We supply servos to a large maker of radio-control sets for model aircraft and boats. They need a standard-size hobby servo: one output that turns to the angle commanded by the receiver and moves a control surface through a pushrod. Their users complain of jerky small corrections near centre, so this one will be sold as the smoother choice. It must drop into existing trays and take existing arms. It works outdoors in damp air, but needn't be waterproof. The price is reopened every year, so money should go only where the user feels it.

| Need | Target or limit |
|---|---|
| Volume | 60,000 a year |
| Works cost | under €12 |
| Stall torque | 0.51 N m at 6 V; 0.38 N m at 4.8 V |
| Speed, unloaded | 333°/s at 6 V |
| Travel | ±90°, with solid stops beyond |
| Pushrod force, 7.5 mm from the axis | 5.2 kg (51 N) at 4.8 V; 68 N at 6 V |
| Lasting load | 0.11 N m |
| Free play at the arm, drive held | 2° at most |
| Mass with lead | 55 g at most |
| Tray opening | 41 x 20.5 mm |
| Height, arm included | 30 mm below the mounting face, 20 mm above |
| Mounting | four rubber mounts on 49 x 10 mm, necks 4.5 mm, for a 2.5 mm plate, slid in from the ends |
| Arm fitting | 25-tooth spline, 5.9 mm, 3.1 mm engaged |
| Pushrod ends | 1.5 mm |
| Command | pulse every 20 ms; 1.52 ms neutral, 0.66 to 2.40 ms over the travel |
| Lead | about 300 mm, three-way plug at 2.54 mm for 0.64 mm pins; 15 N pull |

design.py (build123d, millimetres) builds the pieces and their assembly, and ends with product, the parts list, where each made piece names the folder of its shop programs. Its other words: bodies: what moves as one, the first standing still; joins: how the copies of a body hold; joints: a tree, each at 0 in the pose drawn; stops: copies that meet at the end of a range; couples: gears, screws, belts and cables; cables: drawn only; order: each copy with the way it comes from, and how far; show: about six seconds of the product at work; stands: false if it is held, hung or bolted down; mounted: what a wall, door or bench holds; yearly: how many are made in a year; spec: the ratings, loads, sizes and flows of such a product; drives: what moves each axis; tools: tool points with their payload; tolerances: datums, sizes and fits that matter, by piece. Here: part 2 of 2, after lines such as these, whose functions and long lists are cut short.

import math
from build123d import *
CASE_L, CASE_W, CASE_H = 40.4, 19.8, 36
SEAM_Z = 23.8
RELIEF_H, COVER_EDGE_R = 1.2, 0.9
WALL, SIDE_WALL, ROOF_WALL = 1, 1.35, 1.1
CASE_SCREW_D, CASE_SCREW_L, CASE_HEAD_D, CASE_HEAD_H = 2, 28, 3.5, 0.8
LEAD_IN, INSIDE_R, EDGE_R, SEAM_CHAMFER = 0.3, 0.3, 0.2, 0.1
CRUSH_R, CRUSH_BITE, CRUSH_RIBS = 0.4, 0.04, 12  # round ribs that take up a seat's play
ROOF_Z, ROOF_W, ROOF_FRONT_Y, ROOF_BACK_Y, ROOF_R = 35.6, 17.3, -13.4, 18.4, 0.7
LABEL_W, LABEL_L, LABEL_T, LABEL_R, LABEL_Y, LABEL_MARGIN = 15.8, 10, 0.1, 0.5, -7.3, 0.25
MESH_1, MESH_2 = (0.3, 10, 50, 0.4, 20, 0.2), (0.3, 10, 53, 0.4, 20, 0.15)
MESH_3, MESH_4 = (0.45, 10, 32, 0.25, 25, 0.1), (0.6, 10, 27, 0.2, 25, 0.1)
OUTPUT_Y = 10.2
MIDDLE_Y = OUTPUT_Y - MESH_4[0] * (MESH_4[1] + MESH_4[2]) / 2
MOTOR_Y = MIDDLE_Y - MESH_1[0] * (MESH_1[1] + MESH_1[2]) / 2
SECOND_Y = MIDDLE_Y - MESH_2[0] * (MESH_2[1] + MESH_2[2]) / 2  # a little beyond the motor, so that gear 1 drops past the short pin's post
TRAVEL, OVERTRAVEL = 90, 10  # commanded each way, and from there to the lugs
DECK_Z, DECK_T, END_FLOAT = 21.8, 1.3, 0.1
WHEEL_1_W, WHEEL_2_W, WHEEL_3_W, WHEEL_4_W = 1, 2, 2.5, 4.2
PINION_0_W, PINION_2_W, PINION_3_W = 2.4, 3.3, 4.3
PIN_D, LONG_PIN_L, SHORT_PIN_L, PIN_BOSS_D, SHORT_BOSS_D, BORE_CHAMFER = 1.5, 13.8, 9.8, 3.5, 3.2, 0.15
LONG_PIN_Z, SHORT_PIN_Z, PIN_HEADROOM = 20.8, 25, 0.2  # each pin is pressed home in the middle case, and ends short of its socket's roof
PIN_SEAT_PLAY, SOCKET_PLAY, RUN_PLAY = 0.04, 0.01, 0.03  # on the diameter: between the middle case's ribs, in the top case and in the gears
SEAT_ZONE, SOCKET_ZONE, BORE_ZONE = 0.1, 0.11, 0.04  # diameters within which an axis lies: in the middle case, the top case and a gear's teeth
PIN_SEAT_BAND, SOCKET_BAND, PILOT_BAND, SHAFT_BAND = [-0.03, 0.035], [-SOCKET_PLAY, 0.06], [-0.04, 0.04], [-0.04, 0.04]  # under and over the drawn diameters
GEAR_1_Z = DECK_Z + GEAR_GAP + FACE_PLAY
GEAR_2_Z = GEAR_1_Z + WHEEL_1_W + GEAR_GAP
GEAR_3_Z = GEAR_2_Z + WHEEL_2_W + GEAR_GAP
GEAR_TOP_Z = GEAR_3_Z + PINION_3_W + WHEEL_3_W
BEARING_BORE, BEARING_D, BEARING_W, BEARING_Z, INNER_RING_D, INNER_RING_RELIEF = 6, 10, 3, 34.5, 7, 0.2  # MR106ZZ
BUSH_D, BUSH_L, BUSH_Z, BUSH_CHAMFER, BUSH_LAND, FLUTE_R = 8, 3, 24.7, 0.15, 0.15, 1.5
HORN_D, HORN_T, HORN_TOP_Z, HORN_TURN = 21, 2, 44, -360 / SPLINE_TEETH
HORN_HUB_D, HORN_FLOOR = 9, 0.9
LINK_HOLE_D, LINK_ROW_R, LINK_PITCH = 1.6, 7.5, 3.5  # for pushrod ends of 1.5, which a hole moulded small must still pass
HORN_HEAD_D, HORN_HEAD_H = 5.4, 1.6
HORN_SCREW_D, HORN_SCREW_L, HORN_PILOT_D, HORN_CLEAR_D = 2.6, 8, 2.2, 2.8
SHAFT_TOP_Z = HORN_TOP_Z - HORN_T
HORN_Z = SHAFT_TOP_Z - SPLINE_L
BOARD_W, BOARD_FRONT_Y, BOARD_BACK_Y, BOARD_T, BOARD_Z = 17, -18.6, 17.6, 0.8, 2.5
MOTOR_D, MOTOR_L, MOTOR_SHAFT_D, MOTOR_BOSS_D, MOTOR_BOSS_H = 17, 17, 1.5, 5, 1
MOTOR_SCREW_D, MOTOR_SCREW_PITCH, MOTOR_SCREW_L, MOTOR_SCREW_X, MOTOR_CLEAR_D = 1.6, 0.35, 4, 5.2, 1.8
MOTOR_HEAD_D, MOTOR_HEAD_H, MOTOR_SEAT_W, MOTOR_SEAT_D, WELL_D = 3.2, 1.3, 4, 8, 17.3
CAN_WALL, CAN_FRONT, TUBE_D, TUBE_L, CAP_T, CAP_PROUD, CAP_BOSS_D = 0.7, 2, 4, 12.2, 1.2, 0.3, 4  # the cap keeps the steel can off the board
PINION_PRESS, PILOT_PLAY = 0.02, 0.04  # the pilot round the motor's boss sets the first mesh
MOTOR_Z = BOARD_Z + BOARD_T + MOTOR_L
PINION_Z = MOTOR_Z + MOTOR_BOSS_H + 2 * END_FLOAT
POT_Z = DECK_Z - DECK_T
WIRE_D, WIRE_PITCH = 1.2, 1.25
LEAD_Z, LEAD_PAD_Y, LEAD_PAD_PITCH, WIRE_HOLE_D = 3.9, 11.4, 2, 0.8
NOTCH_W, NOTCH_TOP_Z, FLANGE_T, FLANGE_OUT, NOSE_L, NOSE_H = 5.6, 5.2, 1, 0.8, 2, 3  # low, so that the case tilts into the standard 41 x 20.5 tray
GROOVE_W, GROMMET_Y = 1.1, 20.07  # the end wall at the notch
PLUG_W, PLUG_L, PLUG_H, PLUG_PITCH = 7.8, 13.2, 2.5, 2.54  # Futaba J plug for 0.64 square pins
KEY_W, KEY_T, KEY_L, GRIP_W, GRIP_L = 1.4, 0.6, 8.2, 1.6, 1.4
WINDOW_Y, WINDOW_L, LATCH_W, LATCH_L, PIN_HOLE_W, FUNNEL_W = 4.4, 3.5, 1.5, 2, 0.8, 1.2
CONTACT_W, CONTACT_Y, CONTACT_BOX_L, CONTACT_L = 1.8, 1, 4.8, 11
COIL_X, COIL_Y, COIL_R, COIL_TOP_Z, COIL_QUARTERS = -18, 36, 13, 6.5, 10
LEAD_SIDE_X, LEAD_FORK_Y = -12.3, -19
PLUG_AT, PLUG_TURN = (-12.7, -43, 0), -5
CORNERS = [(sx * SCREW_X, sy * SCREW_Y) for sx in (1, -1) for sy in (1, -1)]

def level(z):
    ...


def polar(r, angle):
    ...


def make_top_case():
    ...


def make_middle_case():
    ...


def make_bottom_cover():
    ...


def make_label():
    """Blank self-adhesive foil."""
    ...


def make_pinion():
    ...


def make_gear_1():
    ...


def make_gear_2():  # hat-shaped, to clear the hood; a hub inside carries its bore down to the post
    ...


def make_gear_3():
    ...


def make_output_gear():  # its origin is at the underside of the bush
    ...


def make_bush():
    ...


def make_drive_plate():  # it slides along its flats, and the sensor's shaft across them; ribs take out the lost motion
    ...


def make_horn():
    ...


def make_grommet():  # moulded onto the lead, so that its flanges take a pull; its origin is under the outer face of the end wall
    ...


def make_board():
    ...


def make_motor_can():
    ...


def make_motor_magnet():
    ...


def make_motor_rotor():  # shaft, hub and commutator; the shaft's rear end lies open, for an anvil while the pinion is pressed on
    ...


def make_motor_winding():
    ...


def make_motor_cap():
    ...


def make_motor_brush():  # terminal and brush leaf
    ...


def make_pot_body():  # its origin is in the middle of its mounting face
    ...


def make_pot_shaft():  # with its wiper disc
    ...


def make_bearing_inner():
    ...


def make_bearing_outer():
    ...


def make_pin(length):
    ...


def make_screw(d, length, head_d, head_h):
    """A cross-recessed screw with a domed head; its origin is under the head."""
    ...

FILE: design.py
def make_plug():
    """Futaba J housing; its origin is under the middle of the mating face, and the wires leave toward +Y."""
    roof_z, root_y = (PLUG_H + CONTACT_W) / 2, WINDOW_Y + WINDOW_L
    with BuildPart() as plug:
        Box(PLUG_W, PLUG_L, PLUG_H, align=(Align.CENTER, Align.MIN, Align.MIN))
        with Locations((PLUG_W / 2, PLUG_L, 0)):
            Box(GRIP_W, GRIP_L, PLUG_H, align=(Align.MIN, Align.MAX, Align.MIN))
        with BuildSketch(level(PLUG_H - KEY_T)):
            Polygon((PLUG_W / 2, 0), (PLUG_W / 2 + KEY_W, KEY_W), (PLUG_W / 2 + KEY_W, KEY_L - KEY_W), (PLUG_W / 2, KEY_L), align=None)
        extrude(amount=KEY_T)
        # Three cavities, each with a funnel for the pin
        with BuildSketch(Plane.XZ.offset(-CONTACT_Y)):
            with Locations((0, PLUG_H / 2)), GridLocations(PLUG_PITCH, 0, 3, 1):
                Rectangle(CONTACT_W + 0.04, CONTACT_W)
        extrude(amount=-PLUG_L, mode=Mode.SUBTRACT)
        for side, depth, taper in ((PIN_HOLE_W, CONTACT_Y, 0), (FUNNEL_W, 0.5, 30)):
            with BuildSketch(Plane.XZ):
                with Locations((0, PLUG_H / 2)), GridLocations(PLUG_PITCH, 0, 3, 1):
                    Rectangle(side, side)
            extrude(amount=-depth, taper=taper, mode=Mode.SUBTRACT)
        # Windows round the three latches
        with BuildSketch(level(roof_z)):
            with Locations((0, WINDOW_Y)), GridLocations(PLUG_PITCH, 0, 3, 1):
                Rectangle(CONTACT_W + 0.3, WINDOW_L, align=(Align.CENTER, Align.MIN))
            with Locations((0, root_y)):
                Rectangle(2 * PLUG_PITCH, 0.6, align=(Align.CENTER, Align.MAX))
                with GridLocations(PLUG_PITCH, 0, 3, 1):
                    Rectangle(LATCH_W, LATCH_L, align=(Align.CENTER, Align.MAX), mode=Mode.SUBTRACT)
        extrude(amount=PLUG_H, mode=Mode.SUBTRACT)
        with Locations((0, root_y - LATCH_L, roof_z)), GridLocations(PLUG_PITCH, 0, 3, 1):
            Box(LATCH_W, 0.8, 0.4, align=(Align.CENTER, Align.MIN, Align.MAX))
    return plug.part


def make_contact():
    """Crimp socket along +Y, with its origin on the axis at its mouth."""
    with BuildPart() as contact:
        with BuildSketch(Plane.XZ):
            RectangleRounded(CONTACT_W, CONTACT_W, 0.4)
            Rectangle(0.9, 0.9, mode=Mode.SUBTRACT)
        extrude(amount=-CONTACT_BOX_L)
        with Locations((0, 0, -CONTACT_W / 2)):
            Box(1, CONTACT_L, 0.4, align=(Align.CENTER, Align.MIN, Align.MIN))
        with BuildSketch(Plane.XZ.offset(-CONTACT_L)):
            Circle(CONTACT_W / 2 - 0.05)
        extrude(amount=3.5)
    return contact.part


PLUG = Location(PLUG_AT, (0, 0, PLUG_TURN))
MOTOR = Location((0, MOTOR_Y, MOTOR_Z))


def on_output(z, turn=0):
    return Location((0, OUTPUT_Y, z), (0, 0, turn))


def lead_way(k):
    """Wire k of the lead (1 ground, 0 supply, -1 signal), from its pad through the grommet, round the coil and along the case to its contact."""
    x, floor_z = k * WIRE_PITCH, PLUG_H / 2
    drop = (COIL_TOP_Z - floor_z) / COIL_QUARTERS
    back = (PLUG * Pos(-k * PLUG_PITCH, CONTACT_Y + CONTACT_L, floor_z)).position
    out, mouth = polar(1, PLUG_TURN - 90), (PLUG * Pos(-k * PLUG_PITCH, PLUG_L, floor_z)).position
    way = [
        ([k * LEAD_PAD_PITCH, LEAD_PAD_Y, BOARD_Z + BOARD_T], [0, 0.8, 0.6]),
        ([x, GROMMET_Y - GROOVE_W - FLANGE_T, LEAD_Z], [0, 1, 0]),
        ([x, GROMMET_Y + FLANGE_T + NOSE_L, LEAD_Z], [0, 1, 0]),
        *[(list(Vector(COIL_X, COIL_Y, COIL_TOP_Z - n * drop) + polar(COIL_R + x, 90 * n)), [*polar(1, 90 * n + 90), 0]) for n in range(COIL_QUARTERS + 1)],
        ([LEAD_SIDE_X - 1.5 - x, 0, floor_z], [0.12, -1, 0]),
        ([LEAD_SIDE_X - x, LEAD_FORK_Y, floor_z], [0, -1, 0]),
        (list(mouth), [*out, 0]),
        (list(back), [*out, 0]),
    ]
    return [["case", point, direction] for point, direction in way]


if __name__ == "__main__":
    case_screw = make_screw(CASE_SCREW_D, CASE_SCREW_L, CASE_HEAD_D, CASE_HEAD_H)
    motor_screw = make_screw(MOTOR_SCREW_D, MOTOR_SCREW_L, MOTOR_HEAD_D, MOTOR_HEAD_H)
    brush, contact = make_motor_brush(), make_contact()
    assembly = Compound(children=[
        Location() * make_middle_case(),  # Middle case-1
        Location() * make_top_case(),  # Top case-1
        Location() * make_bottom_cover(),  # Bottom cover-1
        Location((0, LABEL_Y, ROOF_Z - LABEL_T)) * make_label(),  # Label-1
        *[Location((x, y, RELIEF_H), (180, 0, 0)) * case_screw for x, y in CORNERS],  # Case screw
        Location((0, GROMMET_Y, 0)) * make_grommet(),  # Grommet-1
        Location((0, 0, BOARD_Z)) * make_board(),  # Board-1
        MOTOR * make_motor_can(),  # Motor can-1
        MOTOR * make_motor_magnet(),  # Motor magnet-1
        MOTOR * make_motor_cap(),  # Motor cap-1
        *[MOTOR * Rot(0, 0, turn) * brush for turn in (0, 180)],  # Motor brush
        MOTOR * make_motor_rotor(),  # Motor rotor-1
        MOTOR * make_motor_winding(),  # Motor winding-1
        *[Location((side * MOTOR_SCREW_X, MOTOR_Y, DECK_Z)) * motor_screw for side in (1, -1)],  # Motor screw
        Location((0, MOTOR_Y, PINION_Z), (0, 0, 90)) * make_pinion(),  # Pinion-1
        Location((0, MIDDLE_Y, LONG_PIN_Z)) * make_pin(LONG_PIN_L),  # Long pin-1
        Location((0, SECOND_Y, SHORT_PIN_Z)) * make_pin(SHORT_PIN_L),  # Short pin-1
        Location((0, MIDDLE_Y, GEAR_1_Z)) * make_gear_1(),  # First gear-1
        Location((0, SECOND_Y, GEAR_2_Z)) * make_gear_2(),  # Second gear-1
        Location((0, MIDDLE_Y, GEAR_3_Z)) * make_gear_3(),  # Third gear-1
        on_output(BUSH_Z) * make_output_gear(),  # Output gear-1
        on_output(BUSH_Z) * make_bush(),  # Bush-1
        on_output(BUSH_Z + BUSH_L) * make_drive_plate(),  # Drive plate-1
        on_output(POT_Z) * make_pot_body(),  # Potentiometer-1
        on_output(POT_Z) * make_pot_shaft(),  # Potentiometer shaft-1
        on_output(BEARING_Z) * make_bearing_inner(),  # Bearing inner ring-1
        on_output(BEARING_Z) * make_bearing_outer(),  # Bearing outer ring-1
        on_output(HORN_Z, HORN_TURN) * make_horn(),  # Horn-1
        on_output(SHAFT_TOP_Z + HORN_FLOOR, HORN_TURN) * make_screw(HORN_SCREW_D, HORN_SCREW_L, HORN_HEAD_D, HORN_HEAD_H),  # Horn screw-1
        PLUG * make_plug(),  # Plug-1
        *[PLUG * Pos(k * PLUG_PITCH, CONTACT_Y, PLUG_H / 2) * contact for k in (-1, 0, 1)],  # Contact
    ])

CASE_LOOK, NYLON = "#404443 plastic", "#efeade plastic"
CORELESS = "coreless DC motor 17 x 17, 6 V, 12800 rpm, 3.5 mNm and 0.8 A at stall"
POT = "potentiometer 5k, 11 mm, 300 degrees, carbon track, long board legs, shaft flats 1.6 +-0.02"
J_PLUG = "Futaba J plug, 3 ways at 2.54 mm, with gilt crimp contacts, 3 A"
BALL_BEARING = "ball bearing MR106ZZ 6x10x3"
MOTOR_PARTS = ["Motor can-1", "Motor magnet-1", "Motor cap-1", "Motor brush-1", "Motor brush-2", "Motor rotor-1", "Motor winding-1"]
ABOVE, BELOW = [0, 0, 1], [0, 0, -1]
PUSHROD_AT = list((on_output(HORN_TOP_Z, HORN_TURN) * Pos(LINK_ROW_R, 0)).position)


def screw_thread(d, pitch, length):
    return [{"male": True, "d": d, "pitch": pitch, "from": [0, 0, 0], "to": [0, 0, -length]}]


def hinge(name, y, z, **more):
    return {"name": name, "type": "hinge", "on": "case", "moves": name, "at": [0, y, z], "axis": [0, 0, 1], **more}


def couple(follows, drive, mesh, pinion, wheel):
    return {"follows": follows, "drive": drive, "ratio": -mesh[2] / mesh[1], "between": [pinion, wheel]}


def seat(y, z, d, band, zone):
    return {"at": [d / 2, y, z], "size": band, "position": zone}


def case_tolerances(*seats):
    """A case is measured from its seam, and from the first and the last of these seats."""
    return {"datums": [[(CASE_W - WALL) / 2, 0, SEAM_Z], seats[0]["at"], seats[-1]["at"]], "features": list(seats)}


def gear_tolerances(bore_z):
    """A gear's bore is reamed true to its teeth."""
    return {"features": [{"at": [(PIN_D + RUN_PLAY) / 2, 0, bore_z], "size": "H7", "position": BORE_ZONE}]}


product = {
    "name": "Standard analog RC servo with coreless motor",
    "yearly": 60000,
    "pieces": {
        "Top case": {"folder": "top_case", "material": "PA6-GF30", "finish": CASE_LOOK},
        "Middle case": {"folder": "middle_case", "material": "PA6-GF30", "finish": CASE_LOOK},
        "Bottom cover": {"folder": "bottom_cover", "material": "PA6-GF30", "finish": CASE_LOOK},
        "Label": {"folder": "label", "material": "PET", "finish": "#d6bf94 plastic"},
        "Horn": {"folder": "horn", "material": "PA6", "finish": "#55575b plastic"},
        "Output gear": {"folder": "output_gear", "material": "PA6-GF30", "finish": NYLON},
        "First gear": {"folder": "first_gear", "material": "PA6", "finish": NYLON},
        "Second gear": {"folder": "second_gear", "material": "PA6-GF30", "finish": NYLON},
        "Third gear": {"folder": "third_gear", "material": "PA6-GF30", "finish": NYLON},
        "Pinion": {"folder": "pinion", "material": "brass C360", "finish": "brass"},
        "Bush": {"folder": "bush", "material": "sintered bronze", "finish": "bronze"},
        "Drive plate": {"folder": "drive_plate", "material": "acetal (POM)", "finish": "white plastic"},
        "Grommet": {"folder": "grommet", "material": "TPU", "finish": "black rubber"},
        "Board": {"folder": "board", "material": "FR4", "finish": "green plastic"},
        "Motor can": {"bought": CORELESS, "material": "steel", "finish": "zinc steel", "grams": 8.3,
                      "threads": [{"male": False, "d": MOTOR_SCREW_D, "pitch": MOTOR_SCREW_PITCH, "from": [side * MOTOR_SCREW_X, 0, 0], "to": [side * MOTOR_SCREW_X, 0, -CAN_FRONT]} for side in (1, -1)]},
        "Motor magnet": {"bought": CORELESS, "finish": "nickel", "grams": 8.2},
        "Motor cap": {"bought": CORELESS, "finish": "black plastic", "grams": 0.35},
        "Motor brush": {"bought": CORELESS, "material": "phosphor bronze", "finish": "brass", "grams": 0.03},
        "Motor rotor": {"bought": CORELESS, "material": "steel", "finish": "steel", "grams": 0.7},
        "Motor winding": {"bought": CORELESS, "material": "copper", "finish": "copper", "grams": 2},
        "Potentiometer": {"bought": POT, "finish": "black plastic", "grams": 1.5},
        "Potentiometer shaft": {"bought": POT, "finish": "black plastic", "grams": 0.3},
        "Bearing inner ring": {"bought": BALL_BEARING, "material": "bearing steel 100Cr6", "finish": "steel", "grams": 0.25},
        "Bearing outer ring": {"bought": BALL_BEARING, "material": "bearing steel 100Cr6", "finish": "steel", "grams": 0.5},
        "Long pin": {"bought": "hardened and ground needle roller 1.5x13.8, diameter 0/-0.003, length 0/-0.2", "material": "bearing steel 100Cr6", "finish": "steel", "grams": 0.19},
        "Short pin": {"bought": "hardened and ground needle roller 1.5x9.8, diameter 0/-0.003, length 0/-0.2", "material": "bearing steel 100Cr6", "finish": "steel", "grams": 0.14},
        "Case screw": {"bought": "JCIS no. 0 type 3 pan head tapping screw 2x28", "material": "steel", "finish": "zinc steel", "grams": 0.65, "threads": screw_thread(CASE_SCREW_D, -0.6, CASE_SCREW_L)},
        "Motor screw": {"bought": "pan head screw M1.6x4 with locking patch", "material": "steel", "finish": "zinc steel", "grams": 0.1, "threads": screw_thread(MOTOR_SCREW_D, MOTOR_SCREW_PITCH, MOTOR_SCREW_L)},
        "Horn screw": {"bought": "binding head tapping screw 2.6x8", "material": "steel", "finish": "blackened steel", "grams": 0.45, "threads": screw_thread(HORN_SCREW_D, -0.9, HORN_SCREW_L)},
        "Plug": {"bought": J_PLUG, "material": "PA6", "finish": "#5c5e61 plastic", "grams": 0.2},
        "Contact": {"bought": J_PLUG, "material": "phosphor bronze", "finish": "gold", "grams": 0.07},
    },
    "bodies": {
        "case": ["Middle case-1"],
        # The drive plate also slides a little, as in an Oldham coupling
        "output": ["Output gear-1", "Bush-1", "Drive plate-1", "Potentiometer shaft-1", "Bearing inner ring-1", "Horn-1", "Horn screw-1"],
        "third gear": ["Third gear-1"],
        "second gear": ["Second gear-1"],
        "first gear": ["First gear-1"],
        "rotor": ["Motor rotor-1", "Motor winding-1", "Pinion-1"],
    },
    "joins": [
        ["Pinion-1", "Motor rotor-1", "press"],
        ["Long pin-1", "Middle case-1", "press"],  # both pins between ribs
        ["Short pin-1", "Middle case-1", "press"],
        ["Bush-1", "Output gear-1", "press"],  # between ribs; the journal's foot keeps it in
        ["Bearing inner ring-1", "Output gear-1", "press"],  # lightly, since the deck bears the push; over ribs, against the collar
        ["Potentiometer-1", "Middle case-1", "snap"],
        ["Potentiometer-1", "Board-1", "solder"],  # its legs keep it from turning
        ["Motor brush-1", "Board-1", "solder"],
        ["Motor brush-2", "Board-1", "solder"],
        ["Label-1", "Top case-1", "glue"],
    ],
    "joints": [
        hinge("output", OUTPUT_Y, BEARING_Z, range=[-TRAVEL, TRAVEL]),
        hinge("third gear", MIDDLE_Y, GEAR_3_Z),
        hinge("second gear", SECOND_Y, GEAR_TOP_Z),
        hinge("first gear", MIDDLE_Y, GEAR_1_Z),
        hinge("rotor", MOTOR_Y, MOTOR_Z),
    ],
    "stops": [{"joint": "output", "at": end, "between": ["Output gear-1", "Top case-1"]} for end in (-TRAVEL - OVERTRAVEL, TRAVEL + OVERTRAVEL)],
    "couples": [
        couple("third gear", "output", MESH_4, "Third gear-1", "Output gear-1"),
        couple("second gear", "third gear", MESH_3, "Second gear-1", "Third gear-1"),
        couple("first gear", "second gear", MESH_2, "First gear-1", "Second gear-1"),
        couple("rotor", "first gear", MESH_1, "Pinion-1", "First gear-1"),
    ],
    # 3.5 mN m x 229 x 0.65 = 0.52 N m at 6 V; 12800 rpm / 229 = 335 degrees a second
    "drives": [{"joint": "output", "by": ["Motor can-1", "Motor rotor-1"], "rated": 0.38, "peak": 0.51, "speed": 333, "brake": False}],
    "tools": [{"on": "Horn-1", "at": PUSHROD_AT, "payload_kg": 5.2}],  # 3.9 kg cm: a pushrod's sideways force, not a weight
    # Rail V+: 4.8 to 6 V from the receiver, 0.8 A at stall and 1.6 A on reversal; red and black wires (26 AWG) from the 3 A plug to J1.
    # Rail +3V3: 3.3 V, 2 mA, from the regulator U1 to the comparators U2, the flip-flop U3 and the potentiometer.
    # Command: a pulse every 20 ms, 1.52 ms at neutral (set by the trimmer RV2) and 0.66 to 2.40 ms over the travel; white wire from the plug to J1 and U2.
    # Motor: bridge Q2 to Q5 (5 A), with 17 microseconds of dead time on reversal; both terminals are soldered into the board at M1.
    # Potentiometer: its three legs are soldered into the board at RV1, its wiper goes to U2.
    # There is no brake, fan or stop button: without pulses the bridge is off.
    # Stall: the bridge's current is averaged with a time constant of 5.6 s, and gaps in the drive hold that average to 0.24 A.
    "cables": [{"d": WIRE_D, "finish": look, "through": lead_way(k)} for k, look in ((1, "black plastic"), (0, "#e8321e plastic"), (-1, "white plastic"))],
    "order": [
        {"put": ["Middle case-1"]},
        {"put": ["Long pin-1", "Short pin-1"], "from": ABOVE, "travel": 12},  # while an anvil can stand under deck and hood
        {"group": "electronics", "steps": [
            {"put": MOTOR_PARTS},
            {"put": ["Pinion-1"], "from": ABOVE, "travel": 6},
            {"put": ["Board-1"], "from": BELOW, "travel": 6},
            {"put": ["Potentiometer-1", "Potentiometer shaft-1"], "from": ABOVE, "travel": 6},
        ]},
        {"put": ["@electronics", "Grommet-1"], "from": BELOW, "travel": 30},  # the grommet comes with the board, on the lead
        {"put": ["Motor screw-1", "Motor screw-2"], "from": ABOVE, "travel": 12},
        # Pins, journal and all teeth take a film of grease that is safe for nylon
        {"put": ["First gear-1"], "from": ABOVE, "travel": 15},
        {"put": ["Second gear-1"], "from": ABOVE, "travel": 12},
        {"group": "output", "steps": [
            {"put": ["Output gear-1"]},
            {"put": ["Drive plate-1"], "from": BELOW, "travel": 8},
            {"put": ["Bush-1"], "from": BELOW, "travel": 6},
        ]},
        {"put": ["@output"], "from": ABOVE, "travel": 12},
        {"put": ["Third gear-1"], "from": ABOVE, "travel": 18},
        {"put": ["Bearing inner ring-1", "Bearing outer ring-1"], "from": ABOVE, "travel": 10},
        {"put": ["Top case-1"], "from": ABOVE, "travel": 22},
        {"put": ["Bottom cover-1"], "from": BELOW, "travel": 6},  # once neutral has been set at the trimmer on the board's underside
        {"put": [f"Case screw-{n}" for n in (1, 2, 3, 4)], "from": BELOW, "travel": 32},
        {"put": ["Label-1"], "from": ABOVE, "travel": 8},
        {"put": ["Horn-1"], "from": ABOVE, "travel": 6},
        {"put": ["Horn screw-1"], "from": ABOVE, "travel": 12},
        {"put": ["Plug-1", "Contact-1", "Contact-2", "Contact-3"], "from": ABOVE, "travel": 10},
    ],
    "show": [
        {"move": {"output": 60}, "seconds": 0.8},
        {"move": {"output": -60}, "seconds": 1.2},
        {"move": {"output": TRAVEL}, "seconds": 1.4},
        {"move": {"output": -TRAVEL}, "seconds": 1.6},
        {"move": {"output": 0}, "seconds": 1},
    ],
    # The two fine meshes and the light press fits need closer bands than plain moulding gives: the steel is corrected on trial shots, and a rib's crest has the band of its seat
    "tolerances": {
        "Middle case": case_tolerances(
            seat(MIDDLE_Y, LONG_PIN_Z + LEAD_IN, PIN_D + PIN_SEAT_PLAY, PIN_SEAT_BAND, SEAT_ZONE),
            seat(SECOND_Y, SHORT_PIN_Z + LEAD_IN, PIN_D + PIN_SEAT_PLAY, PIN_SEAT_BAND, SEAT_ZONE),
            seat(MOTOR_Y, MOTOR_Z + MOTOR_BOSS_H / 2, MOTOR_BOSS_D + PILOT_PLAY, PILOT_BAND, SEAT_ZONE),
        ),
        "Top case": case_tolerances(
            seat(MIDDLE_Y, LONG_PIN_Z + LONG_PIN_L - LEAD_IN, PIN_D + SOCKET_PLAY, SOCKET_BAND, SOCKET_ZONE),
            seat(SECOND_Y, SHORT_PIN_Z + SHORT_PIN_L - LEAD_IN, PIN_D + SOCKET_PLAY, SOCKET_BAND, SOCKET_ZONE),
        ),
        "First gear": gear_tolerances(WHEEL_1_W),
        "Second gear": gear_tolerances(GEAR_TOP_Z - GEAR_2_Z - PINION_2_W),
        "Output gear": {"features": [{"at": [0, (BEARING_BORE - CRUSH_BITE) / 2, BEARING_Z + BEARING_W / 2 - BUSH_Z], "size": SHAFT_BAND}]},
    },
    "stands": False,
    "mounted": ["Top case-1"],  # by its tabs, on four rubber mounts and screws that are supplied loose
    "spec": {"grams": 48, "volts": 6, "loads": [
        {"joint": "output", "newton_metres": 0.51},
        {"on": "Horn-1", "newtons": 68, "way": [*polar(1, HORN_TURN + 90), 0], "at": PUSHROD_AT},
    ]},
}
